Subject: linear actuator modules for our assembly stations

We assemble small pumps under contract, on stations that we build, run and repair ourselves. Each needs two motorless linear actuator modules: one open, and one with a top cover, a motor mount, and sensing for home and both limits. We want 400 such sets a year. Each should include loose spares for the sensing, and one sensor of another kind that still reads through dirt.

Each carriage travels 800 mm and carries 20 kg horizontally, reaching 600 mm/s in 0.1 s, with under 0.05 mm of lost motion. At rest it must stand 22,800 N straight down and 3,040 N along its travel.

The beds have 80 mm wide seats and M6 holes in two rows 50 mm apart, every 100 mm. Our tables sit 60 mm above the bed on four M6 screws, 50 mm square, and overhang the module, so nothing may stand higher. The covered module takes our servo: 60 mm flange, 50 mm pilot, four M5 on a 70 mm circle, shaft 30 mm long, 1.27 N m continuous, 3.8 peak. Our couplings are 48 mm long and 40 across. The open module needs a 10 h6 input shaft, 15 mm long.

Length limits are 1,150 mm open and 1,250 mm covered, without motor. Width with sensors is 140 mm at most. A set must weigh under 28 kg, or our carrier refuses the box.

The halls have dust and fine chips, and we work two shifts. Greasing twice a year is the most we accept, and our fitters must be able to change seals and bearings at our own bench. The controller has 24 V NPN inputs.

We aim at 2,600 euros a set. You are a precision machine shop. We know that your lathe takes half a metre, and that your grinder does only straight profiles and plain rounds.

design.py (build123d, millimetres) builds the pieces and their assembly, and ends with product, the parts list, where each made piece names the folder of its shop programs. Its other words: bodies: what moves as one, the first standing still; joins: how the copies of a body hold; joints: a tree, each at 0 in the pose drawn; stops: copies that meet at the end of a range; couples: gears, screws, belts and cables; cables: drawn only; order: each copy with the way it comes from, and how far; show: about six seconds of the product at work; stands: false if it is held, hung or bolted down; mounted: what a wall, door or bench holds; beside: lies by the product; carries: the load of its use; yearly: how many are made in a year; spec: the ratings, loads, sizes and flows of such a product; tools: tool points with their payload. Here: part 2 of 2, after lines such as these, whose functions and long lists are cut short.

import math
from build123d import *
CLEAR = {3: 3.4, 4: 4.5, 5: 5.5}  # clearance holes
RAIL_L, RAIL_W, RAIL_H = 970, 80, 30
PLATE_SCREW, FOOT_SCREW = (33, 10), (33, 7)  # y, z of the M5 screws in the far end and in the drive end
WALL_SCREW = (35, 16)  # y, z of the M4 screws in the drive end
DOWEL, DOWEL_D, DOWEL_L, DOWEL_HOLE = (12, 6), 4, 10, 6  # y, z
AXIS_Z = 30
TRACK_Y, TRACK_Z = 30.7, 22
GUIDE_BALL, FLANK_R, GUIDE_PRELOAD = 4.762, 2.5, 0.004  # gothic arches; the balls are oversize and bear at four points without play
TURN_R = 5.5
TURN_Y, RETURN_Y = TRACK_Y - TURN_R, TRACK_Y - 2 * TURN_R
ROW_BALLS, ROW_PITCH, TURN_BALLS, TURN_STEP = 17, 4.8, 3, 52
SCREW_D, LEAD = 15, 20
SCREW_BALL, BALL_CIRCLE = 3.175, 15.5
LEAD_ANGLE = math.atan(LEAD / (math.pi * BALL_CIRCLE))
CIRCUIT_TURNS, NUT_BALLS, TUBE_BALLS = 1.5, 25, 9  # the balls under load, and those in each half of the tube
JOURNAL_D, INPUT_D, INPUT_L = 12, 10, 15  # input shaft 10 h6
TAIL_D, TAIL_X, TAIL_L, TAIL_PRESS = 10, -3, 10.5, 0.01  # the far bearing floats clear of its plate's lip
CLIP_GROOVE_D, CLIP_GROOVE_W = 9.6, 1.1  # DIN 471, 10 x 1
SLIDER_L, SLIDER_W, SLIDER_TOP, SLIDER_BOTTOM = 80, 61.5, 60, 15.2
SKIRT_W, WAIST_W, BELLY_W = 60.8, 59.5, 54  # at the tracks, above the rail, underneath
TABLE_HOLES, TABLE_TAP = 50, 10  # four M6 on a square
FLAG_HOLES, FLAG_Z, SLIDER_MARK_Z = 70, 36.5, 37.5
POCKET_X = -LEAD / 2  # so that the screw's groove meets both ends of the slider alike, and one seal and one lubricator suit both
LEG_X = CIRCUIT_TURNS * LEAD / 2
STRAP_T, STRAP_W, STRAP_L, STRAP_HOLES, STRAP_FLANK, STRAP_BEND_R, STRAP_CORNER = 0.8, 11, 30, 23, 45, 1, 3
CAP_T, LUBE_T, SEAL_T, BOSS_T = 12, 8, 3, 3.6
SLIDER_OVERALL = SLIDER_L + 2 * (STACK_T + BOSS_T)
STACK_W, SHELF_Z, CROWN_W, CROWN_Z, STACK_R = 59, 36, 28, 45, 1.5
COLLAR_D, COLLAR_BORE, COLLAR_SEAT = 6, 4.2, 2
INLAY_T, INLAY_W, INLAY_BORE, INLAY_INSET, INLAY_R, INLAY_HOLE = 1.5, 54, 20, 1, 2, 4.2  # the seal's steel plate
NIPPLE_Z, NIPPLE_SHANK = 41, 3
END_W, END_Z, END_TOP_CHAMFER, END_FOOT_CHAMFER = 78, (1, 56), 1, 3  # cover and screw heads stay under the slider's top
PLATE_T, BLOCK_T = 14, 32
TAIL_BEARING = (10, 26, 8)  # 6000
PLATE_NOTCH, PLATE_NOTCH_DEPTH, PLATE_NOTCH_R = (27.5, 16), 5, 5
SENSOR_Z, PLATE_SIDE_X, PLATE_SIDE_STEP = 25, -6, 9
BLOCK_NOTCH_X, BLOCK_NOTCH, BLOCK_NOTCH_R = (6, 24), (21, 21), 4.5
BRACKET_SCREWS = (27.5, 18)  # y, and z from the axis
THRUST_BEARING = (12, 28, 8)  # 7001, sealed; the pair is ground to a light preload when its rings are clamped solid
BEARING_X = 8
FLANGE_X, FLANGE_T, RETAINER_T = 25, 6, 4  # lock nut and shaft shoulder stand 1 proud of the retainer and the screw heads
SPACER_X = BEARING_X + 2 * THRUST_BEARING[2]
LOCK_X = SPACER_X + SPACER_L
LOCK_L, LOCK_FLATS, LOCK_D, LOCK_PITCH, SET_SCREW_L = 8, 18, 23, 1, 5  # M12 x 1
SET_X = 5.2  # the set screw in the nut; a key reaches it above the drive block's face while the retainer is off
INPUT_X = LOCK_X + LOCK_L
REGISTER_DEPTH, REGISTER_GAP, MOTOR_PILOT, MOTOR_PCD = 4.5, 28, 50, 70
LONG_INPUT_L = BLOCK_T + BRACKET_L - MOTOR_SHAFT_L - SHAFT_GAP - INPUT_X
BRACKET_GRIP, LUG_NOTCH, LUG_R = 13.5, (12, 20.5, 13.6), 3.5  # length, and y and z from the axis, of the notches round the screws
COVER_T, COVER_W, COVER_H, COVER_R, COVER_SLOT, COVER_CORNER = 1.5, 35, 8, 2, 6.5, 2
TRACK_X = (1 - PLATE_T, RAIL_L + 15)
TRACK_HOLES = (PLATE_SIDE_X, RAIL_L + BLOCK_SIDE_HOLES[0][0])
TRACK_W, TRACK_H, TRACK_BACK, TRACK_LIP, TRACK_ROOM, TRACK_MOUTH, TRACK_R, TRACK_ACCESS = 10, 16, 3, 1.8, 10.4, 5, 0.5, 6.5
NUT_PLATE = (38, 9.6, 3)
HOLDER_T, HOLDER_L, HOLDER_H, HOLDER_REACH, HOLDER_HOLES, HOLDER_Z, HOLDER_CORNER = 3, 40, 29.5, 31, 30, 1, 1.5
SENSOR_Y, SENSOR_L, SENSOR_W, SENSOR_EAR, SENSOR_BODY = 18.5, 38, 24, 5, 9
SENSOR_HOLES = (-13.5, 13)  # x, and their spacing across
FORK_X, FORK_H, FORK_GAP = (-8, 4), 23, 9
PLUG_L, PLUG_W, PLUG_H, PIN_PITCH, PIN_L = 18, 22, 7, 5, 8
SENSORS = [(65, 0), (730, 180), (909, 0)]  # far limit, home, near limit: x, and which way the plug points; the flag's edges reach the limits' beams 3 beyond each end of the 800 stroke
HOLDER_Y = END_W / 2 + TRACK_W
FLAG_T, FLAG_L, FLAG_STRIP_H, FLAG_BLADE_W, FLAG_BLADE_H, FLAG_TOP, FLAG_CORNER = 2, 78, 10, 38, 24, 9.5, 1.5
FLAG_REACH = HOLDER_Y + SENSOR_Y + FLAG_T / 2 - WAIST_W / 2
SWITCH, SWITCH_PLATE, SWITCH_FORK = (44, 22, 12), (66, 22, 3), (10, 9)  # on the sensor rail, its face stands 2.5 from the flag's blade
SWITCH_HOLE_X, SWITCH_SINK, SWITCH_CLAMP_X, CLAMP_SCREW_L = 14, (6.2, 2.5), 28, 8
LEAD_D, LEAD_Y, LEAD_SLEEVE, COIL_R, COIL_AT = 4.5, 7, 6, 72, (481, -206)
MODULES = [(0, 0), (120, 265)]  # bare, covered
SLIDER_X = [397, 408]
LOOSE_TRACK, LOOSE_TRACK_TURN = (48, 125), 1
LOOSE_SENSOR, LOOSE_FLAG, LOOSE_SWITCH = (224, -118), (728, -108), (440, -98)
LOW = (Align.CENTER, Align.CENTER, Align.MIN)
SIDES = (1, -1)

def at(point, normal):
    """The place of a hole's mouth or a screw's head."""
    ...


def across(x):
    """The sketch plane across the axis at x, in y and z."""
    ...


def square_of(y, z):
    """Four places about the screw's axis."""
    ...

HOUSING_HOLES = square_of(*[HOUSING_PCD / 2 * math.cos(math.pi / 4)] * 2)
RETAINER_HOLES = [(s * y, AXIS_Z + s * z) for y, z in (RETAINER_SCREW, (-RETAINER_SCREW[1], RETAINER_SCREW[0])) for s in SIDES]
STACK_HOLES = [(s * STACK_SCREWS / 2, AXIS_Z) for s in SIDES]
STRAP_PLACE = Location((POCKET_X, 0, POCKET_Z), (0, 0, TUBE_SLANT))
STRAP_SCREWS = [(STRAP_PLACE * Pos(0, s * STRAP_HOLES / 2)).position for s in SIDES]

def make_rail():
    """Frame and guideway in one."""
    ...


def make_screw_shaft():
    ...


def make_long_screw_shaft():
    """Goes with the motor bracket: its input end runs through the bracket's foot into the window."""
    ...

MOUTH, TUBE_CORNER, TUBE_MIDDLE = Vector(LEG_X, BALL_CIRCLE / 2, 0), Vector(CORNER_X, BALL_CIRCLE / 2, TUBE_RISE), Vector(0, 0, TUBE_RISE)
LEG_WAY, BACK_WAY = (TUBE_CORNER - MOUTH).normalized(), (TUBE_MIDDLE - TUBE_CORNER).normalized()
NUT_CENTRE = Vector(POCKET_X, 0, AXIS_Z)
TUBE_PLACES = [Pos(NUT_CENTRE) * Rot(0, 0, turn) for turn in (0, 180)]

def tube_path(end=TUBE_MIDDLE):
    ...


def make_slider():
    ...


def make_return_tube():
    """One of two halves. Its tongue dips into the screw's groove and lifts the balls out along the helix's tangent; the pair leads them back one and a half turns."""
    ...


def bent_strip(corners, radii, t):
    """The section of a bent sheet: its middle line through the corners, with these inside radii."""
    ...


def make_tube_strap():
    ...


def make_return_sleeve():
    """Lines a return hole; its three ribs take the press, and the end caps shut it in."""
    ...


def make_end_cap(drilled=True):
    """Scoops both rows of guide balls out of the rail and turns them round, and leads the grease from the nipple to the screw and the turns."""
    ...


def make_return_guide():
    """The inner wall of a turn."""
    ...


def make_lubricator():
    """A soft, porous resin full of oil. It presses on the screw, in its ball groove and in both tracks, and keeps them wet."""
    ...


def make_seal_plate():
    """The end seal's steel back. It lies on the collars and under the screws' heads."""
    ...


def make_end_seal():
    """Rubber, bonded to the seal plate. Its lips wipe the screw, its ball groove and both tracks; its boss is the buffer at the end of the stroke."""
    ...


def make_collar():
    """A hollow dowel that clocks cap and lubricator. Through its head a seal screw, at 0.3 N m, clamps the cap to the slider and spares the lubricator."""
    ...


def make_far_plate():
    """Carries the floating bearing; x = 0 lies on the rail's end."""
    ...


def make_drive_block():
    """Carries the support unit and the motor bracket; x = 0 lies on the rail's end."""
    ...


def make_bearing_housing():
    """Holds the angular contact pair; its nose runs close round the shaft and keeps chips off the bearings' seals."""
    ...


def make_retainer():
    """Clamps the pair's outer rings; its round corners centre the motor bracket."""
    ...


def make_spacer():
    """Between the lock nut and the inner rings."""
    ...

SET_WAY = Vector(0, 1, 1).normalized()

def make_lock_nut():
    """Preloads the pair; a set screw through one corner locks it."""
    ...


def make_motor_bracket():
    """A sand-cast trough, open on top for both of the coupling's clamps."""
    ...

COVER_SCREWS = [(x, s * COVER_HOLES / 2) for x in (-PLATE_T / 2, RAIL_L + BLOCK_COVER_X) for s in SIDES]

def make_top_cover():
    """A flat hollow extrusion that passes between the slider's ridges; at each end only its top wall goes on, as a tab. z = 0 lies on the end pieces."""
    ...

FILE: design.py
TRACK_HALF = [(0, TRACK_H / 2), (-TRACK_W, TRACK_H / 2), (-TRACK_W, TRACK_MOUTH / 2), (TRACK_LIP - TRACK_W, TRACK_MOUTH / 2),
              (TRACK_LIP - TRACK_W, TRACK_ROOM / 2), (-TRACK_BACK, TRACK_ROOM / 2)]


def track_section():
    with BuildSketch() as section:
        Polygon(*TRACK_HALF, *[(y, -z) for y, z in reversed(TRACK_HALF)], align=None)
        fillet(section.vertices(), TRACK_R)
    return section.sketch


def make_sensor_rail():
    with BuildPart() as track:
        with BuildSketch(across(TRACK_X[0])):
            add(track_section())
        extrude(amount=TRACK_X[1] - TRACK_X[0])
        with Locations(*[at((x, -TRACK_W, 0), (0, -1, 0)) for x in TRACK_HOLES]):
            CounterBoreHole(CLEAR[3] / 2, TRACK_ACCESS / 2, TRACK_W - TRACK_BACK)
    return track.part


def make_nut_plate():
    """Slides in the sensor rail and takes a bracket's two screws."""
    with BuildPart() as plate:
        with BuildSketch():
            RectangleRounded(*NUT_PLATE[:2], HOLDER_CORNER)
            with GridLocations(HOLDER_HOLES, 0, 2, 1):
                Circle(3 / 2, mode=Mode.SUBTRACT)
        extrude(amount=NUT_PLATE[2])
    return plate.part


HOLDER_TAPS = [(way * SENSOR_HOLES[0], -SENSOR_Y + s * SENSOR_HOLES[1] / 2) for way in SIDES for s in SIDES]


def make_sensor_bracket():
    """Takes the sensor either way round; y = 0 lies on the sensor rail and z = 0 is its underside."""
    mid = HOLDER_T / 2
    with BuildPart() as holder:
        with BuildSketch(across(0)):
            add(bent_strip([(-mid, HOLDER_H), (-mid, mid), (-HOLDER_REACH, mid)], [HOLDER_T], HOLDER_T))
        extrude(amount=HOLDER_L / 2, both=True)
        fillet(holder.edges().filter_by(Axis.Z).group_by(Axis.Y)[0] + holder.edges().filter_by(Axis.Y).group_by(Axis.Z)[-1], HOLDER_CORNER)
        with Locations(*[at((s * HOLDER_HOLES / 2, 0, SENSOR_Z - HOLDER_Z), (0, 1, 0)) for s in SIDES]):
            Hole(CLEAR[3] / 2)
        with Locations(*HOLDER_TAPS):
            Hole(3 / 2)
    return holder.part


def make_flag():
    """Reaches over the sensor rail and down through the sensors' slots; the origin lies on the slider's side, between the screws."""
    mid, top = FLAG_T / 2, FLAG_TOP - FLAG_T / 2
    with BuildPart() as flag:
        with BuildSketch(across(0)):
            add(bent_strip([(-mid, 0), (-mid, top), (mid - FLAG_REACH, top), (mid - FLAG_REACH, FLAG_TOP - FLAG_BLADE_H)], [FLAG_T] * 2, FLAG_T))
        extrude(amount=FLAG_BLADE_W / 2, both=True)
        fillet(flag.edges().filter_by(Axis.Y).group_by(Axis.Z)[0], FLAG_CORNER)
        with BuildSketch(Plane.XZ):
            RectangleRounded(FLAG_L, FLAG_STRIP_H, FLAG_CORNER)
            with GridLocations(FLAG_HOLES, 0, 2, 1):
                Circle(CLEAR[3] / 2, mode=Mode.SUBTRACT)
        extrude(amount=FLAG_T)
    return flag.part


def make_switch_plate():
    """One screw and a nut plate clamp it to the sensor rail; the fork is for an M8 stud on the user's own frame."""
    length, width, t = SWITCH_PLATE
    with BuildPart() as plate:
        with BuildSketch() as flat:
            with Locations(((length - SWITCH[0]) / 2, 0)):
                Rectangle(length, width)
            with Locations((length - SWITCH[0] / 2, 0)):
                Rectangle(2 * SWITCH_FORK[0], SWITCH_FORK[1], mode=Mode.SUBTRACT)
            fillet(flat.vertices(), HOLDER_CORNER)
            with Locations((SWITCH_HOLE_X, 0)):
                Circle(3 / 2, mode=Mode.SUBTRACT)
            with Locations((SWITCH_CLAMP_X, 0)):
                Circle(CLEAR[3] / 2, mode=Mode.SUBTRACT)
        extrude(amount=t)
    return plate.part


# Bought parts

def make_photo_sensor():
    """The beam crosses the slot between the two prongs."""
    with BuildPart() as sensor:
        with BuildSketch(Plane.XZ):
            Polygon((-SENSOR_L / 2, 0), (SENSOR_L / 2, 0), (SENSOR_L / 2, SENSOR_BODY), (FORK_X[1], SENSOR_BODY), (FORK_X[1], FORK_H - 2), (FORK_X[1] - 2, FORK_H),
                    (FORK_X[0], FORK_H), (FORK_X[0], SENSOR_EAR), (-SENSOR_L / 2, SENSOR_EAR), align=None)
        extrude(amount=SENSOR_W / 2, both=True)
        with Locations((0, 0, SENSOR_BODY)):
            Box(SENSOR_L, FORK_GAP, FORK_H, align=LOW, mode=Mode.SUBTRACT)
        with Locations((SENSOR_HOLES[0], 0, 0)), GridLocations(0, SENSOR_HOLES[1], 1, 2):
            Hole(CLEAR[3] / 2)
        with Locations((SENSOR_L / 2 - 4, 0, SENSOR_BODY)):  # indicator lamp
            Cylinder(1.5, 0.5, align=LOW)
        with Locations(at((SENSOR_L / 2, 0, SENSOR_BODY / 2), (1, 0, 0))):
            add(plug_pins())
    return sensor.part


def plug_pins():
    """Supply, light-on select, output and ground."""
    with BuildPart() as pins:
        with GridLocations(0, PIN_PITCH, 1, 4):
            Box(0.8, 2, PIN_L, align=LOW)
    return pins.part


def make_sensor_plug():
    with BuildPart() as plug:
        Box(PLUG_L, PLUG_W, PLUG_H, align=(Align.MIN, Align.CENTER, Align.CENTER))
        chamfer(plug.edges().filter_by(Axis.X).group_by(Axis.Z)[-1], 1)
        with Locations(at((0, 0, 0), (1, 0, 0))):
            add(plug_pins(), mode=Mode.SUBTRACT)
        with Locations((PLUG_L - 5, 0, PLUG_H / 2)), GridLocations(0, 2 * PIN_PITCH, 1, 2):  # windows of the contacts' latches
            Box(4, 3, 2, mode=Mode.SUBTRACT)
        with Locations((PLUG_L, 0, 0)), GridLocations(0, PIN_PITCH, 1, 4):  # solder tags
            Box(4, 2, 0.6, align=(Align.MIN, Align.CENTER, Align.CENTER))
    return plug.part


def make_proximity_switch():
    length, width, height = SWITCH
    with BuildPart() as switch:
        Box(length, width, height, align=LOW)
        chamfer(switch.edges().group_by(Axis.Z)[-1], 1)
        with Locations((SWITCH_HOLE_X, 0, height)):
            CounterBoreHole(CLEAR[3] / 2, SWITCH_SINK[0] / 2, SWITCH_SINK[1])
        with Locations((SWITCH_HOLE_X, -LEAD_Y, height)):  # indicator lamp
            Cylinder(1.5, 0.5, align=LOW)
        with Locations(at((length / 2, LEAD_Y, height / 2), (1, 0, 0))):  # the lead's sleeve
            Cone(3.5, 3, LEAD_SLEEVE, align=LOW)
    return switch.part


def make_grease_nipple():
    """Drive-in nipple with a barbed shank for a 3 mm hole; z = 0 is its collar's seat."""
    barbs = [(r, z + rise) for z in (-2.3, -1.5, -0.7) for r, rise in ((1.54, 0), (1.54, 0.3), (1.45, 0.3))]
    with BuildPart() as nipple:
        with BuildSketch(Plane.XZ):
            Polygon((0.6, -NIPPLE_SHANK), (1.2, -NIPPLE_SHANK), *barbs, (1.45, 0), (2.3, 0), (2.3, 1.4), (1.6, 1.6), (1.9, 3.2), (1.5, 4.4), (0.6, 5.2), align=None)
        revolve(axis=Axis.Z)
    return nipple.part


def ball(d):
    with BuildPart() as sphere:
        Sphere(d / 2)
    return sphere.part


def make_guide_ball():
    return ball(GUIDE_BALL)


def make_screw_ball():
    return ball(SCREW_BALL)


def inner_ring(bore, outside, width):
    with BuildPart() as ring:
        Cylinder(bore / 2 + 0.16 * (outside - bore), width, align=LOW)
        Hole(bore / 2)
    return ring.part


def outer_ring(bore, outside, width):
    """With its balls and seals."""
    with BuildPart() as ring:
        Cylinder(outside / 2, width, align=LOW)
        Hole(bore / 2 + 0.16 * (outside - bore) + 0.05)
        with Locations((0, 0, 0), (0, 0, width)):
            Cylinder(outside / 2 - 0.14 * (outside - bore), 0.6, mode=Mode.SUBTRACT)
    return ring.part


def make_thrust_inner_ring():
    return inner_ring(*THRUST_BEARING)


def make_thrust_outer_ring():
    return outer_ring(*THRUST_BEARING)


def make_tail_inner_ring():
    return inner_ring(*TAIL_BEARING)


def make_tail_outer_ring():
    return outer_ring(*TAIL_BEARING)


def make_circlip():
    """DIN 471, 10 x 1."""
    inner, lug, back, hole, wide, gap = CLIP_GROOVE_D / 2, 3.3, 1.8, 1.5, 3, 2.4
    eye = (gap + wide) / 2
    with BuildPart() as clip:
        with BuildSketch():
            with Locations((0, 0.2 * back)):
                Circle(inner + 0.8 * back)
            with Locations((-eye, -0.6 * inner), (eye, -0.6 * inner)):
                Rectangle(wide, inner + lug, align=(Align.CENTER, Align.MAX))
            Circle(inner + lug, mode=Mode.INTERSECT)
            Circle(inner, mode=Mode.SUBTRACT)
            Rectangle(gap, inner + 2 * lug, align=(Align.CENTER, Align.MAX), mode=Mode.SUBTRACT)
            down = math.sqrt((inner + lug - hole) ** 2 - eye**2)
            with Locations((-eye, -down), (eye, -down)):
                Circle(hole / 2, mode=Mode.SUBTRACT)
        extrude(amount=1)
    return clip.part


def make_dowel():
    with BuildPart() as pin:
        Cylinder(DOWEL_D / 2, DOWEL_L, align=LOW)
        chamfer(pin.edges().filter_by(GeomType.CIRCLE), 0.4)
    return pin.part


def screw(size, length, head, socket=0.0, top=0.0):
    """A screw from its head's outline (radius, z), with a hexagon socket of that size or else a cross recess."""
    tip = 0.12 * size
    with BuildPart() as part:
        with BuildSketch(Plane.XZ):
            Polygon((0, -length), (size / 2 - tip, -length), (size / 2, tip - length), *head, (0, top), align=None)
        revolve(axis=Axis.Z)
        with BuildSketch(Plane.XY.offset(top)):
            if socket:
                RegularPolygon(socket / 2, 6, major_radius=False)
            else:
                Rectangle(size, size / 5)
                Rectangle(size / 5, size)
        extrude(amount=-0.5 * size, mode=Mode.SUBTRACT)
    return part.part


def socket_screw(size, length):
    """ISO 4762."""
    head, key = {4: (7, 3), 5: (8.5, 4)}[size]
    return screw(size, length, [(size / 2, 0), (head / 2, 0), (head / 2, 0.9 * size), (head / 2 - 0.1 * size, size)], key, size)


def pan_screw(size, length):
    """ISO 7045."""
    head, high = {3: (5.6, 2.4), 4: (8, 3.1)}[size]
    return screw(size, length, [(size / 2, 0), (head / 2, 0), (head / 2, 0.45 * high), (0.43 * head, 0.78 * high), (0.3 * head, high)], top=high)


def make_retainer_screw():
    """ISO 10642, M3 x 8."""
    return screw(3, 8, [(1.5, -1.86), (3.36, 0)], 2)


def make_set_screw():
    """ISO 4026, M3."""
    return screw(3, SET_SCREW_L, [(1.5, 0)], 1.5)


def make_plate_screw():
    return socket_screw(5, 16)


def make_block_screw():
    return socket_screw(5, 12)


def make_wall_screw():
    return socket_screw(4, 12)


def make_housing_screw():
    return socket_screw(4, 12)


def make_bracket_screw():
    return socket_screw(4, 20)


def make_seal_screw():
    return pan_screw(4, 30)


def make_strap_screw():
    return pan_screw(3, 5)


def make_cover_screw():
    """ISO 7380, M4 x 8."""
    return screw(4, 8, [(2, 0), (3.8, 0), (3.8, 0.33), (3.45, 0.88), (2.6, 1.65), (1.55, 2.2)], 2.5, 2.2)


def make_track_screw():
    return pan_screw(3, 8)


def make_clamp_screw():
    return pan_screw(3, CLAMP_SCREW_L)


def make_sensor_screw():
    return pan_screw(3, 8)


def make_flag_screw():
    return pan_screw(3, 6)


def make_switch_screw():
    return pan_screw(3, 12)


# The ball circuits, in the slider's coordinates
ROW = [(k - (ROW_BALLS - 1) / 2) * ROW_PITCH for k in range(ROW_BALLS)]
TURN = [math.radians((k - (TURN_BALLS - 1) / 2) * TURN_STEP) for k in range(TURN_BALLS)]
LOADED_BALLS = [(x, s * TRACK_Y, TRACK_Z) for s in SIDES for x in ROW]
RETURN_BALLS = [(x, s * RETURN_Y, TRACK_Z) for s in SIDES for x in ROW]
TURNING_BALLS = [(way * (SLIDER_L / 2 + TURN_R * math.cos(a)), s * TURN_Y + TURN_R * math.sin(a), TRACK_Z) for way in SIDES for s in SIDES for a in TURN]
GUIDE_BALLS = LOADED_BALLS + RETURN_BALLS + TURNING_BALLS

TUBE = tube_path()
HELIX_L = CIRCUIT_TURNS * LEAD / math.sin(LEAD_ANGLE)
CIRCUIT_BALLS = NUT_BALLS + 2 * TUBE_BALLS
BALL_STEP = (HELIX_L + 2 * TUBE.length) / CIRCUIT_BALLS


def in_nut(k):
    """A loaded ball; the middle one lies on top of the screw."""
    x = (k - (NUT_BALLS - 1) / 2) * BALL_STEP * math.sin(LEAD_ANGLE)
    angle = 2 * math.pi * x / LEAD
    return Vector(x, -BALL_CIRCLE / 2 * math.sin(angle), BALL_CIRCLE / 2 * math.cos(angle))


IN_TUBE = [1 - (k + 0.5) * BALL_STEP / TUBE.length for k in reversed(range(TUBE_BALLS))]
SCREW_BALLS = [NUT_CENTRE + in_nut(k) for k in range(NUT_BALLS)] + [(half * Pos(TUBE @ u)).position for half in TUBE_PLACES for u in IN_TUBE]

# Places
FRAMES = [Pos(x, y, 0) for x, y in MODULES]
COVERED = FRAMES[1]
SLIDERS = [frame * Pos(x, 0, 0) for frame, x in zip(FRAMES, SLIDER_X)]
STACKS = [slider * Rot(0, 0, turn) * Pos(SLIDER_L / 2, 0, 0) for slider in SLIDERS for turn in (0, 180)]
SHAFTS = [frame * Pos(0, 0, AXIS_Z) * Rot(-360 * (x + POCKET_X + LEG_X) / LEAD % 360, 0, 0) for frame, x in zip(FRAMES, SLIDER_X)]
BLOCKS = [frame * Pos(RAIL_L, 0, 0) for frame in FRAMES]
FLAG_PLACE = SLIDERS[1] * Pos(0, -WAIST_W / 2, FLAG_Z)
FLAG_LEAN = math.atan2(FLAG_BLADE_H - FLAG_TOP - FLAG_STRIP_H / 2, FLAG_REACH - FLAG_T)
TRACK_PLACE = COVERED * Pos(0, -END_W / 2, SENSOR_Z)
HOLDERS = [COVERED * Pos(x, -HOLDER_Y, HOLDER_Z) for x, _ in SENSORS] + [Pos(*LOOSE_SENSOR, 0)]
SENSOR_PLACES = [holder * Pos(0, -SENSOR_Y, HOLDER_T) * Rot(0, 0, turn) for holder, turn in zip(HOLDERS, [turn for _, turn in SENSORS] + [0])]
SWITCH_NUT_X = SWITCH_CLAMP_X - HOLDER_HOLES / 2
SWITCH_HEEL = Vector(SWITCH_NUT_X - NUT_PLATE[0] / 2, 0, -NUT_PLATE[2])
SWITCH_LEAN = math.atan2(CLAMP_SCREW_L - SWITCH_PLATE[2] - NUT_PLATE[2], SWITCH_CLAMP_X - 1 - SWITCH_HEEL.X)
SWITCH_KIT = Pos(*LOOSE_SWITCH, 0) * Pos(SWITCH_HEEL.X, 0, 0) * Rot(0, -math.degrees(SWITCH_LEAN), 0) * Pos(-SWITCH_HEEL)
SWITCH_PLACE = SWITCH_KIT * Pos(0, 0, SWITCH_PLATE[2])
X, BACK, FRONT, UP = (1, 0, 0), (-1, 0, 0), (0, -1, 0), (0, 0, 1)

if __name__ == "__main__":
    rail, slider, tube, strap, sleeve, nipple = make_rail(), make_slider(), make_return_tube(), make_tube_strap(), make_return_sleeve(), make_grease_nipple()
    cap, guide, lubricator, seal, seal_plate, collar = make_end_cap(), make_return_guide(), make_lubricator(), make_end_seal(), make_seal_plate(), make_collar()
    plate, block, housing, retainer, spacer, lock_nut = make_far_plate(), make_drive_block(), make_bearing_housing(), make_retainer(), make_spacer(), make_lock_nut()
    guide_ball, screw_ball, dowel, circlip = make_guide_ball(), make_screw_ball(), make_dowel(), make_circlip()
    thrust_inner, thrust_outer, tail_inner, tail_outer = make_thrust_inner_ring(), make_thrust_outer_ring(), make_tail_inner_ring(), make_tail_outer_ring()
    track, nut_plate, holder, sensor, plug, flag = make_sensor_rail(), make_nut_plate(), make_sensor_bracket(), make_photo_sensor(), make_sensor_plug(), make_flag()
    seal_screw, strap_screw, plate_screw, block_screw, wall_screw = make_seal_screw(), make_strap_screw(), make_plate_screw(), make_block_screw(), make_wall_screw()
    housing_screw, retainer_screw, set_screw, bracket_screw = make_housing_screw(), make_retainer_screw(), make_set_screw(), make_bracket_screw()
    cover_screw, track_screw, clamp_screw, sensor_screw, flag_screw = make_cover_screw(), make_track_screw(), make_clamp_screw(), make_sensor_screw(), make_flag_screw()
    pair = [RAIL_L + BEARING_X + k * THRUST_BEARING[2] for k in range(2)]
    assembly = Compound(children=[
        *[p * rail for p in FRAMES],  # Rail
        *[p * at((x - DOWEL_L / 2, s * DOWEL[0], DOWEL[1]), X) * dowel for p in FRAMES for x in (0, RAIL_L) for s in SIDES],  # Dowel
        *[p * plate for p in FRAMES],  # Far plate
        *[p * at((PLATE_NOTCH_DEPTH - PLATE_T, s * PLATE_SCREW[0], PLATE_SCREW[1]), BACK) * plate_screw for p in FRAMES for s in SIDES],  # Plate screw
        *[p * block for p in BLOCKS],  # Drive block
        *[p * at((BLOCK_NOTCH_X[0], s * FOOT_SCREW[0], FOOT_SCREW[1]), X) * block_screw for p in BLOCKS for s in SIDES],  # Block screw
        *[p * at((BLOCK_NOTCH_X[0], s * WALL_SCREW[0], WALL_SCREW[1]), X) * wall_screw for p in BLOCKS for s in SIDES],  # Wall screw
        *[p * Pos(0, 0, AXIS_Z) * housing for p in BLOCKS],  # Bearing housing
        *[p * at((FLANGE_X + FLANGE_T, y, z), X) * housing_screw for p in BLOCKS for y, z in HOUSING_HOLES],  # Housing screw
        *[p * Pos(0, 0, AXIS_Z) * retainer for p in BLOCKS],  # Retainer
        *[p * at((FLANGE_X + FLANGE_T + RETAINER_T, y, z), X) * retainer_screw for p in BLOCKS for y, z in RETAINER_HOLES],  # Retainer screw
        *[p * at((x, 0, AXIS_Z), X) * thrust_outer for p in FRAMES for x in pair],  # Thrust outer ring
        *[p * at((TAIL_X, 0, AXIS_Z), BACK) * tail_outer for p in FRAMES],  # Tail outer ring
        SHAFTS[0] * make_screw_shaft(),  # Screw shaft-1
        SHAFTS[1] * make_long_screw_shaft(),  # Long screw shaft-1
        *[p * at((x, 0, 0), X) * thrust_inner for p in SHAFTS for x in pair],  # Thrust inner ring
        *[p * at((TAIL_X, 0, 0), BACK) * tail_inner for p in SHAFTS],  # Tail inner ring
        *[p * at((TAIL_X - TAIL_BEARING[2] - 0.05, 0, 0), BACK) * circlip for p in SHAFTS],  # Circlip
        *[p * Pos(SPACER_X, 0, AXIS_Z) * spacer for p in BLOCKS],  # Spacer
        *[p * Pos(LOCK_X, 0, AXIS_Z) * lock_nut for p in BLOCKS],  # Lock nut
        *[p * at(Vector(LOCK_X + SET_X, 0, AXIS_Z) + SET_WAY * (JOURNAL_D / 2 + SET_SCREW_L), SET_WAY) * set_screw for p in BLOCKS],  # Set screw
        *[p * slider for p in SLIDERS],  # Slider
        *[p * Pos(0, s * RETURN_Y, TRACK_Z) * sleeve for p in SLIDERS for s in SIDES],  # Return sleeve
        *[p * half * tube for p in SLIDERS for half in TUBE_PLACES],  # Return tube
        *[p * STRAP_PLACE * strap for p in SLIDERS],  # Tube strap
        *[p * Pos(place) * Pos(0, 0, STRAP_T) * strap_screw for p in SLIDERS for place in STRAP_SCREWS],  # Strap screw
        *[p * Pos(place) * screw_ball for p in SLIDERS for place in SCREW_BALLS],  # Screw ball
        *[p * Pos(place) * guide_ball for p in SLIDERS for place in GUIDE_BALLS],  # Guide ball
        *[p * cap for p in STACKS],  # End cap
        *[p * Pos(0, s * TURN_Y, TRACK_Z) * guide for p in STACKS for s in SIDES],  # Return guide
        *[p * at((CAP_T / 2, CROWN_W / 2, NIPPLE_Z), (0, 1, 0)) * nipple for p in STACKS],  # Grease nipple
        *[p * Pos(CAP_T, 0, 0) * lubricator for p in STACKS],  # Lubricator
        *[p * Pos(CAP_T + LUBE_T, 0, 0) * seal for p in STACKS],  # End seal
        *[p * Pos(CAP_T + LUBE_T, 0, 0) * seal_plate for p in STACKS],  # Seal plate
        *[p * Pos(-COLLAR_SEAT, y, z) * collar for p in STACKS for y, z in STACK_HOLES],  # Collar
        *[p * at((CAP_T + LUBE_T + INLAY_T, y, z), X) * seal_screw for p in STACKS for y, z in STACK_HOLES],  # Seal screw
        BLOCKS[1] * Pos(BLOCK_T, 0, AXIS_Z) * make_motor_bracket(),  # Motor bracket-1
        *[BLOCKS[1] * at((BLOCK_T + BRACKET_GRIP, y, z), X) * bracket_screw for y, z in square_of(*BRACKET_SCREWS)],  # Bracket screw
        COVERED * Pos(0, 0, END_Z[1]) * make_top_cover(),  # Top cover-1
        *[COVERED * Pos(x, y, END_Z[1] + COVER_T) * cover_screw for x, y in COVER_SCREWS],  # Cover screw
        TRACK_PLACE * track,  # Sensor rail-1
        Pos(*LOOSE_TRACK, TRACK_H / 2) * Rot(0, 0, LOOSE_TRACK_TURN) * track,  # Sensor rail-2
        *[TRACK_PLACE * at((x, -TRACK_BACK, 0), FRONT) * track_screw for x in TRACK_HOLES],  # Track screw
        *[TRACK_PLACE * Pos(x, TRACK_LIP - TRACK_W, 0) * Rot(-90, 0, 0) * nut_plate for x, _ in SENSORS],  # Nut plate
        *[p * holder for p in HOLDERS],  # Sensor bracket
        *[p * at((s * HOLDER_HOLES / 2, -HOLDER_T, SENSOR_Z - HOLDER_Z), FRONT) * clamp_screw for p in HOLDERS[:-1] for s in SIDES],  # Clamp screw
        *[p * sensor for p in SENSOR_PLACES],  # Photo sensor
        *[p * Pos(SENSOR_L / 2, 0, SENSOR_BODY / 2) * plug for p in SENSOR_PLACES],  # Sensor plug
        *[p * Pos(SENSOR_HOLES[0], s * SENSOR_HOLES[1] / 2, SENSOR_EAR) * sensor_screw for p in SENSOR_PLACES for s in SIDES],  # Sensor screw
        FLAG_PLACE * flag,  # Flag-1
        Pos(*LOOSE_FLAG, 0) * Rot(-math.degrees(FLAG_LEAN), 0, 0) * Pos(0, 0, FLAG_STRIP_H / 2) * flag,  # Flag-2
        *[FLAG_PLACE * at((s * FLAG_HOLES / 2, -FLAG_T, 0), FRONT) * flag_screw for s in SIDES],  # Flag screw
        SWITCH_KIT * make_switch_plate(),  # Switch plate-1
        SWITCH_KIT * Pos(SWITCH_NUT_X, 0, -NUT_PLATE[2]) * nut_plate,  # Nut plate-4
        SWITCH_PLACE * Pos(SWITCH_CLAMP_X, 0, 0) * clamp_screw,  # Clamp screw-7
        SWITCH_PLACE * make_proximity_switch(),  # Proximity switch-1
        SWITCH_PLACE * Pos(SWITCH_HOLE_X, 0, SWITCH[2] - SWITCH_SINK[1]) * make_switch_screw(),  # Switch screw-1
    ])


def copies(name, group=0, each=1):
    """The names of one module's, one slider end's or one sensor's copies of a piece."""
    return [f"{name}-{group * each + k + 1}" for k in range(each)]


def put(names, way, travel):
    return {"put": names, "from": list(way), "travel": travel}


def out_of_tube(u, turn):
    """The way from a ball's place out of a half tube's plain end."""
    count = math.ceil((1 - u) * TUBE.length / 2)
    points = [TUBE @ (u + (1 - u) * k / count) for k in range(count + 1)] + [TUBE_MIDDLE + BACK_WAY * 2 * SCREW_BALL]
    return [list((b - a).rotate(Axis.Z, turn)) for a, b in zip(points, points[1:])]


def slider_steps(m):
    loaded, returning = copies("Screw ball", m, CIRCUIT_BALLS)[:NUT_BALLS], copies("Screw ball", m, CIRCUIT_BALLS)[NUT_BALLS:]
    balls, row = copies("Guide ball", m, len(GUIDE_BALLS)), ROW_BALLS
    steps = [{"put": copies("Slider", m)}, put(copies("Return sleeve", m, 2), X, SLIDER_L + 5)]
    for half, turn in enumerate((0, 180)):
        k = 2 * m + half
        steps += [{"group": f"tube {k + 1}", "steps": [{"put": copies("Return tube", k)}] + [
            {"put": [name], "path": out_of_tube(u, turn)} for name, u in zip(returning[half * TUBE_BALLS:], IN_TUBE)]}, put([f"@tube {k + 1}"], LEG_WAY.rotate(Axis.Z, turn), 40)]
    steps += [put(copies("Tube strap", m), UP, 25), put(copies("Strap screw", m, 2), UP, 25)]
    steps += [{"put": [name], "path": [[0, -in_nut(k).Y, -in_nut(k).Z], [-SLIDER_L, 0, 0]]} for k, name in enumerate(loaded)]
    steps += [put(balls[side * row + first:(side + 1) * row:2], (0, s, 0), 10) for side, s in enumerate(SIDES) for first in (0, 1)]
    steps += [put([balls[2 * row + k], balls[3 * row + k]], X, SLIDER_L + 5) for k in range(row)]
    for end, way in enumerate((X, BACK)):
        k, inward, first = 2 * m + end, [-way[0], 0, 0], 4 * row + 2 * TURN_BALLS * end
        steps += [{"group": f"cap {k + 1}", "steps": [{"put": copies("End cap", k)}, put(copies("Grease nipple", k), (0, way[0], 0), 10),
                                                      *[put([balls[first + b], balls[first + TURN_BALLS + b]], inward, 15) for b in (1, 0, 2)],
                                                      put(copies("Return guide", k, 2), inward, 15)]},
                  put([f"@cap {k + 1}"], way, 30), put(copies("Collar", k, 2), way, 20), put(copies("Lubricator", k), way, 15),
                  {"group": f"seal {k + 1}", "steps": [{"put": copies("Seal plate", k)}, put(copies("End seal", k), way, 10)]},
                  put([f"@seal {k + 1}"], way, 15), put(copies("Seal screw", k, 2), way, 35)]
    return steps


SHAFT_COPIES = ["Screw shaft-1", "Long screw shaft-1"]

def module_steps(m):
    inner, outer, (x, y) = copies("Thrust inner ring", m, 2), copies("Thrust outer ring", m, 2), MODULES[m]
    off = INPUT_X + LONG_INPUT_L
    spindle = [{"put": [SHAFT_COPIES[m]]}, put([inner[0], outer[0]], X, off), put([inner[1], outer[1]], X, off), put(copies("Spacer", m), X, off),
               put(copies("Lock nut", m), X, off), put(copies("Set screw", m), SET_WAY, 10), put(copies("Bearing housing", m), BACK, RAIL_L + 50),
               put(copies("Retainer", m), X, off), put(copies("Retainer screw", m, 4), X, 30), put(copies("Drive block", m), BACK, RAIL_L + 50), put(copies("Housing screw", m, 4), X, 35),
               {"group": f"slider {m + 1}", "steps": slider_steps(m)},
               {**put([f"@slider {m + 1}"], BACK, SLIDER_X[m] + SLIDER_OVERALL / 2 + LEAD), "lead": LEAD, "at": [x, y, AXIS_Z]}]
    dowels = copies("Dowel", m, 4)
    return [put(copies("Rail", m), UP, 70), put(dowels[:2], BACK, 10), put(dowels[2:], X, 10),
            {"group": f"spindle {m + 1}", "steps": spindle}, put([f"@spindle {m + 1}"], X, RAIL_L + 20),
            *[{"put": [name], "path": [[12.5, 0, 0], [0, s * 15, 0]]} for piece in ("Block screw", "Wall screw") for name, s in zip(copies(piece, m, 2), SIDES)],
            put(copies("Far plate", m), BACK, 20), put(copies("Plate screw", m, 2), BACK, 25),
            put(copies("Tail inner ring", m) + copies("Tail outer ring", m), BACK, 20), put(copies("Circlip", m), BACK, 10)]


def sensor_steps(k):
    turn = (SENSORS + [(0, 0)])[k][1]
    return [{"put": copies("Sensor bracket", k)}, put(copies("Photo sensor", k), UP, 35), put(copies("Sensor screw", k, 2), UP, 30), put(copies("Sensor plug", k), BACK if turn else X, 15)]


def option_steps():
    steps = [put(["Motor bracket-1"], X, 60), *[{"put": [name], "path": [[30, 0, 0], [0, s * 20, 0]]} for name, s in zip(copies("Bracket screw", 0, 4), (1, 1, -1, -1))],
             put(["Sensor rail-1"], FRONT, 20), *[put(copies("Nut plate", k), X, RAIL_L) for k in range(len(SENSORS))], put(copies("Track screw", 0, 2), FRONT, 20)]
    for k in range(len(SENSORS)):
        steps += [{"group": f"sensor {k + 1}", "steps": sensor_steps(k)}, put([f"@sensor {k + 1}"], FRONT, 20), put(copies("Clamp screw", k, 2), FRONT, 30)]
    return steps + [{"put": ["Flag-1"], "path": [[0, -3, 0], [0, 0, 45]]}, put(copies("Flag screw", 0, 2), FRONT, 30), put(["Top cover-1"], UP, 15), put(copies("Cover screw", 0, 4), UP, 15)]


SWITCH_UP = (-math.sin(SWITCH_LEAN), 0, math.cos(SWITCH_LEAN))
LOOSE_STEPS = [put(["Sensor rail-2"], UP, 70), put(["Flag-2"], UP, 40), {"group": "loose sensor", "steps": sensor_steps(len(SENSORS))}, put(["@loose sensor"], UP, 40),
               {"group": "loose switch", "steps": [{"put": ["Nut plate-4"]}, *[put([name], SWITCH_UP, 20) for name in ("Switch plate-1", "Clamp screw-7", "Proximity switch-1", "Switch screw-1")]]},
               put(["@loose switch"], UP, 40)]
MOVING = {"Slider": 1, "Return sleeve": 2, "Return tube": 2, "Tube strap": 1, "Strap screw": 2, "Screw ball": CIRCUIT_BALLS, "Guide ball": len(GUIDE_BALLS),
          "End cap": 2, "Return guide": 4, "Grease nipple": 2, "Lubricator": 2, "End seal": 2, "Seal plate": 2, "Collar": 4, "Seal screw": 4}
TURNING = {"Thrust inner ring": 2, "Tail inner ring": 1, "Circlip": 1, "Spacer": 1, "Lock nut": 1, "Set screw": 1}
NAMES = ["bare", "covered"]
TRAVEL = [(SLIDER_OVERALL / 2 - x, RAIL_L - SLIDER_OVERALL / 2 - x) for x in SLIDER_X]
FEED = -LEAD / 360  # mm of slider a degree of screw


def lead_points():
    x, y, z = (SWITCH_PLACE * Pos(SWITCH[0] / 2 + LEAD_SLEEVE, LEAD_Y, SWITCH[2] / 2)).position
    points = [["frame", [x, y, z], [math.cos(SWITCH_LEAN), 0, math.sin(SWITCH_LEAN)]], ["frame", [x + 65, y - 11, z - 2], [0.85, -0.5, 0]]]
    for k in range(25):
        a = -k * math.pi / 4
        r = COIL_R + 4 - 0.6 * k + 1.5 * math.sin(a * 4 / 3)
        points.append(["frame", [COIL_AT[0] + r * math.cos(a), COIL_AT[1] + r * math.sin(a), LEAD_D * (2.2 - 0.07 * k)], [math.sin(a), -math.cos(a), 0]])
    return points


def made(name, material, finish):
    return {name: {"folder": name.lower().replace(" ", "_"), "material": material, "finish": finish}}


BLACK_STEEL, BLACK_ALUMINIUM, BRIGHT = "blackened steel", "black anodised", "zinc steel"
THRUST_NAME = "angular contact ball bearing 7001 2RS, 12 x 28 x 8, 30 degrees, sealed and greased, of a matched DF pair with light preload"
SHAFT = {"material": "bearing steel", "finish": "bright steel",
         "threads": [{"male": True, "d": JOURNAL_D, "pitch": LOCK_PITCH, "from": [RAIL_L + LOCK_X - 2, 0, 0], "to": [RAIL_L + INPUT_X, 0, 0]}]}

product = {
    "name": "Ball-screw linear actuator modules, 80 mm rail, 800 mm stroke",
    "yearly": 400,
    "pieces": {
        **made("Rail", "bearing steel 100Cr6", BLACK_STEEL),
        **made("Slider", "case-hardening steel 16MnCr5", BLACK_STEEL),
        **made("Return tube", "stainless steel 304", "stainless steel"),
        **made("Tube strap", "stainless steel 304", "stainless steel"),
        **made("Return sleeve", "acetal (POM)", "white plastic"),
        **made("End cap", "acetal (POM)", "black plastic"),
        **made("Return guide", "acetal (POM)", "black plastic"),
        **made("Lubricator", "TPE", "white plastic"),  # a porous grade, moulded with 70% of oil in it
        **made("End seal", "rubber NBR", "black rubber"),
        **made("Seal plate", "spring steel", BLACK_STEEL),
        **made("Collar", "free-cutting steel 11SMnPb30", BLACK_STEEL),
        **made("Far plate", "aluminium 6061-T6", BLACK_ALUMINIUM),
        **made("Drive block", "aluminium 6061-T6", BLACK_ALUMINIUM),
        **made("Bearing housing", "steel C45", BLACK_STEEL),
        **made("Retainer", "steel C45", BLACK_STEEL),
        **made("Spacer", "steel C45", BLACK_STEEL),
        **made("Lock nut", "steel C45", BLACK_STEEL),
        **made("Motor bracket", "aluminium A356", "black paint"),
        **made("Top cover", "aluminium 6061-T6", BLACK_ALUMINIUM),
        **made("Sensor rail", "aluminium 6063-T6", "aluminium"),
        **made("Nut plate", "steel DC01", BRIGHT),
        **made("Sensor bracket", "steel DC01", BRIGHT),
        **made("Flag", "stainless steel 304", "stainless steel"),
        **made("Switch plate", "steel DC01", BLACK_STEEL),
        "Screw shaft": {"bought": "ground ball screw shaft 15 x 20, right hand, 1034.5 long, ends finished", **SHAFT, "grams": 1330},
        "Long screw shaft": {"bought": "ground ball screw shaft 15 x 20, right hand, 1065.5 long, ends finished", **SHAFT, "grams": 1350},
        "Guide ball": {"bought": f"BALL {GUIDE_BALL}"},
        "Screw ball": {"bought": f"BALL {SCREW_BALL}"},
        "Thrust inner ring": {"bought": THRUST_NAME, "material": "bearing steel", "finish": "bright steel", "grams": 7},
        "Thrust outer ring": {"bought": THRUST_NAME, "material": "bearing steel", "finish": "bright steel", "grams": 14},
        "Tail inner ring": {"bought": "BEARING 6000"},
        "Tail outer ring": {"bought": "BEARING 6000"},
        "Circlip": {"bought": "shaft circlip DIN 471 10 x 1, groove 9.6 x 1.1", "material": "spring steel", "finish": "blackened spring steel", "grams": 0.43},
        "Dowel": {"bought": "ISO2338 4x10"},
        "Grease nipple": {"bought": "drive-in grease nipple, barbed 3 mm shank", "material": "steel", "finish": BRIGHT, "grams": 0.5},
        "Photo sensor": {"bought": "slotted photo sensor 5-24 V 35 mA, NPN, 9 mm slot", "material": "PBT", "finish": "black plastic", "grams": 14},
        "Sensor plug": {"bought": "4-pin plug with solder tags for the slotted sensor", "material": "PBT", "finish": "#2a2a2c plastic", "grams": 4},
        "Proximity switch": {"bought": "flat inductive proximity switch 12-24 V, NPN, range 5 mm on the top face, with 1.5 m lead", "material": "PBT", "finish": "#2a2a2c plastic", "grams": 55},
        "Plate screw": {"bought": "ISO4762 M5x16", "finish": BLACK_STEEL},
        "Block screw": {"bought": "ISO4762 M5x12", "finish": BLACK_STEEL},
        "Wall screw": {"bought": "ISO4762 M4x12", "finish": BLACK_STEEL},
        "Housing screw": {"bought": "ISO4762 M4x12", "finish": BLACK_STEEL},
        "Bracket screw": {"bought": "ISO4762 M4x20", "finish": BLACK_STEEL},
        "Retainer screw": {"bought": "ISO10642 M3x8", "finish": BLACK_STEEL},
        "Set screw": {"bought": f"ISO4026 M3x{SET_SCREW_L}", "finish": BLACK_STEEL},
        "Seal screw": {"bought": "ISO7045 M4x30"},
        "Strap screw": {"bought": "ISO7045 M3x5"},
        "Cover screw": {"bought": "ISO7380 M4x8", "finish": BRIGHT},
        "Track screw": {"bought": "ISO7045 M3x8"},
        "Clamp screw": {"bought": "ISO7045 M3x8"},
        "Sensor screw": {"bought": "ISO7045 M3x8"},
        "Flag screw": {"bought": "ISO7045 M3x6"},
        "Switch screw": {"bought": "ISO7045 M3x12"},
    },
    "bodies": {
        "frame": ["Rail-1", "Rail-2"],
        **{f"{name} screw": [SHAFT_COPIES[m]] + [c for piece, each in TURNING.items() for c in copies(piece, m, each)] for m, name in enumerate(NAMES)},
        **{f"{name} slider": [c for piece, each in MOVING.items() for c in copies(piece, m, each)] + ["Flag-1", "Flag screw-1", "Flag screw-2"] * m for m, name in enumerate(NAMES)},
    },
    "joins": [[a, b, "press"] for m in range(2) for piece, each, seat in (("Dowel", 4, "Rail"), ("Return sleeve", 2, "Slider"))
              for a in copies(piece, m, each) for b in copies(seat, m)]
    + [[f"Grease nipple-{k}", f"End cap-{k}", "press"] for k in range(1, 5)] + [[f"Sensor plug-{k}", f"Photo sensor-{k}", "press"] for k in range(1, 5)]
    + [[f"End seal-{k}", f"Seal plate-{k}", "overmould"] for k in range(1, 5)]
    + [[f"{piece}-{m + 1}", shaft, how] for m, shaft in enumerate(SHAFT_COPIES) for piece, how in (("Tail inner ring", "press"), ("Circlip", "snap"))],
    "joints": [joint for name, (x, y), place, travel in zip(NAMES, MODULES, SLIDER_X, TRAVEL) for joint in (
        {"name": f"{name} screw", "type": "hinge", "on": "frame", "moves": f"{name} screw", "at": [x + RAIL_L, y, AXIS_Z], "axis": X, "range": [travel[1] / FEED, travel[0] / FEED]},
        {"name": f"{name} slider", "type": "slide", "on": "frame", "moves": f"{name} slider", "at": [x + place, y, AXIS_Z], "axis": X, "range": travel})],
    "couples": [{"follows": f"{name} slider", "drive": f"{name} screw", "ratio": FEED, "between": [copies("Screw ball", m, CIRCUIT_BALLS)[NUT_BALLS // 2], SHAFT_COPIES[m]]}
                for m, name in enumerate(NAMES)],
    "stops": [stop for m, name in enumerate(NAMES) for stop in (
        {"joint": f"{name} slider", "at": TRAVEL[m][0], "between": [f"End seal-{2 * m + 2}", f"Far plate-{m + 1}"]},
        {"joint": f"{name} slider", "at": TRAVEL[m][1], "between": [f"End seal-{2 * m + 1}", f"Bearing housing-{m + 1}"]})],
    # The modules are sold without motor, brake, encoder or drive, and without a supply of their own.
    # Proximity switch: 12 to 24 V, 15 mA from the host's controller, through its three-core lead. The host's stop button cuts the host's motor.
    "cables": [{"d": LEAD_D, "finish": "grey rubber", "through": lead_points()}],
    "tools": [{"on": f"Slider-{m + 1}", "at": [x + SLIDER_X[m], y, SLIDER_TOP], "payload_kg": 20} for m, (x, y) in enumerate(MODULES)],
    # The slider is filled on two tools: a mandrel of the screw's root diameter in the nut, and a short length of rail round it.
    # The mandrel fits over the shaft's tail and the short rail butts on the rail's end, so no ball lies open on the way. Screws go in with thread locker.
    # The end pieces' screws are first run in loose; the slider is wound up to each end, so that the screw centres that bearing, and they are tightened there.
    "order": module_steps(1) + option_steps() + module_steps(0) + LOOSE_STEPS,
    "show": [{"move": {"bare screw": 480 / FEED, "covered screw": (SENSORS[2][0] + FORK_X[1] - FLAG_BLADE_W / 2 - SLIDER_X[1]) / FEED}, "seconds": 1.6},
             {"move": {"bare screw": -320 / FEED, "covered screw": (SENSORS[0][0] + FORK_X[0] + FLAG_BLADE_W / 2 - SLIDER_X[1]) / FEED}, "seconds": 2.8},
             {"move": {"bare screw": 0, "covered screw": 0}, "seconds": 1.4}],
    "stands": False,
    "mounted": ["Rail-1", "Rail-2"],
    "beside": ["Flag-2", "Sensor bracket-4", "Photo sensor-4", "Sensor plug-4", "Sensor screw-7", "Sensor screw-8", "Sensor rail-2",
               "Switch plate-1", "Proximity switch-1", "Switch screw-1", "Nut plate-4", "Clamp screw-7"],
    "carries": [{"on": [f"Slider-{m}"], "newtons": 200} for m in (1, 2)],
    "spec": {"grams": 23600, "mates": [["Motor bracket-1", f"PCD {MOTOR_PCD}"], ["Slider-1", f"holes {TABLE_HOLES}"]],
             # The support bearings' axial limit, and the guide's static rating
             "loads": [{"on": "Slider-1", "newtons": 3040, "way": X}, {"on": "Slider-2", "newtons": 22800, "way": [0, 0, -1]}]},
}
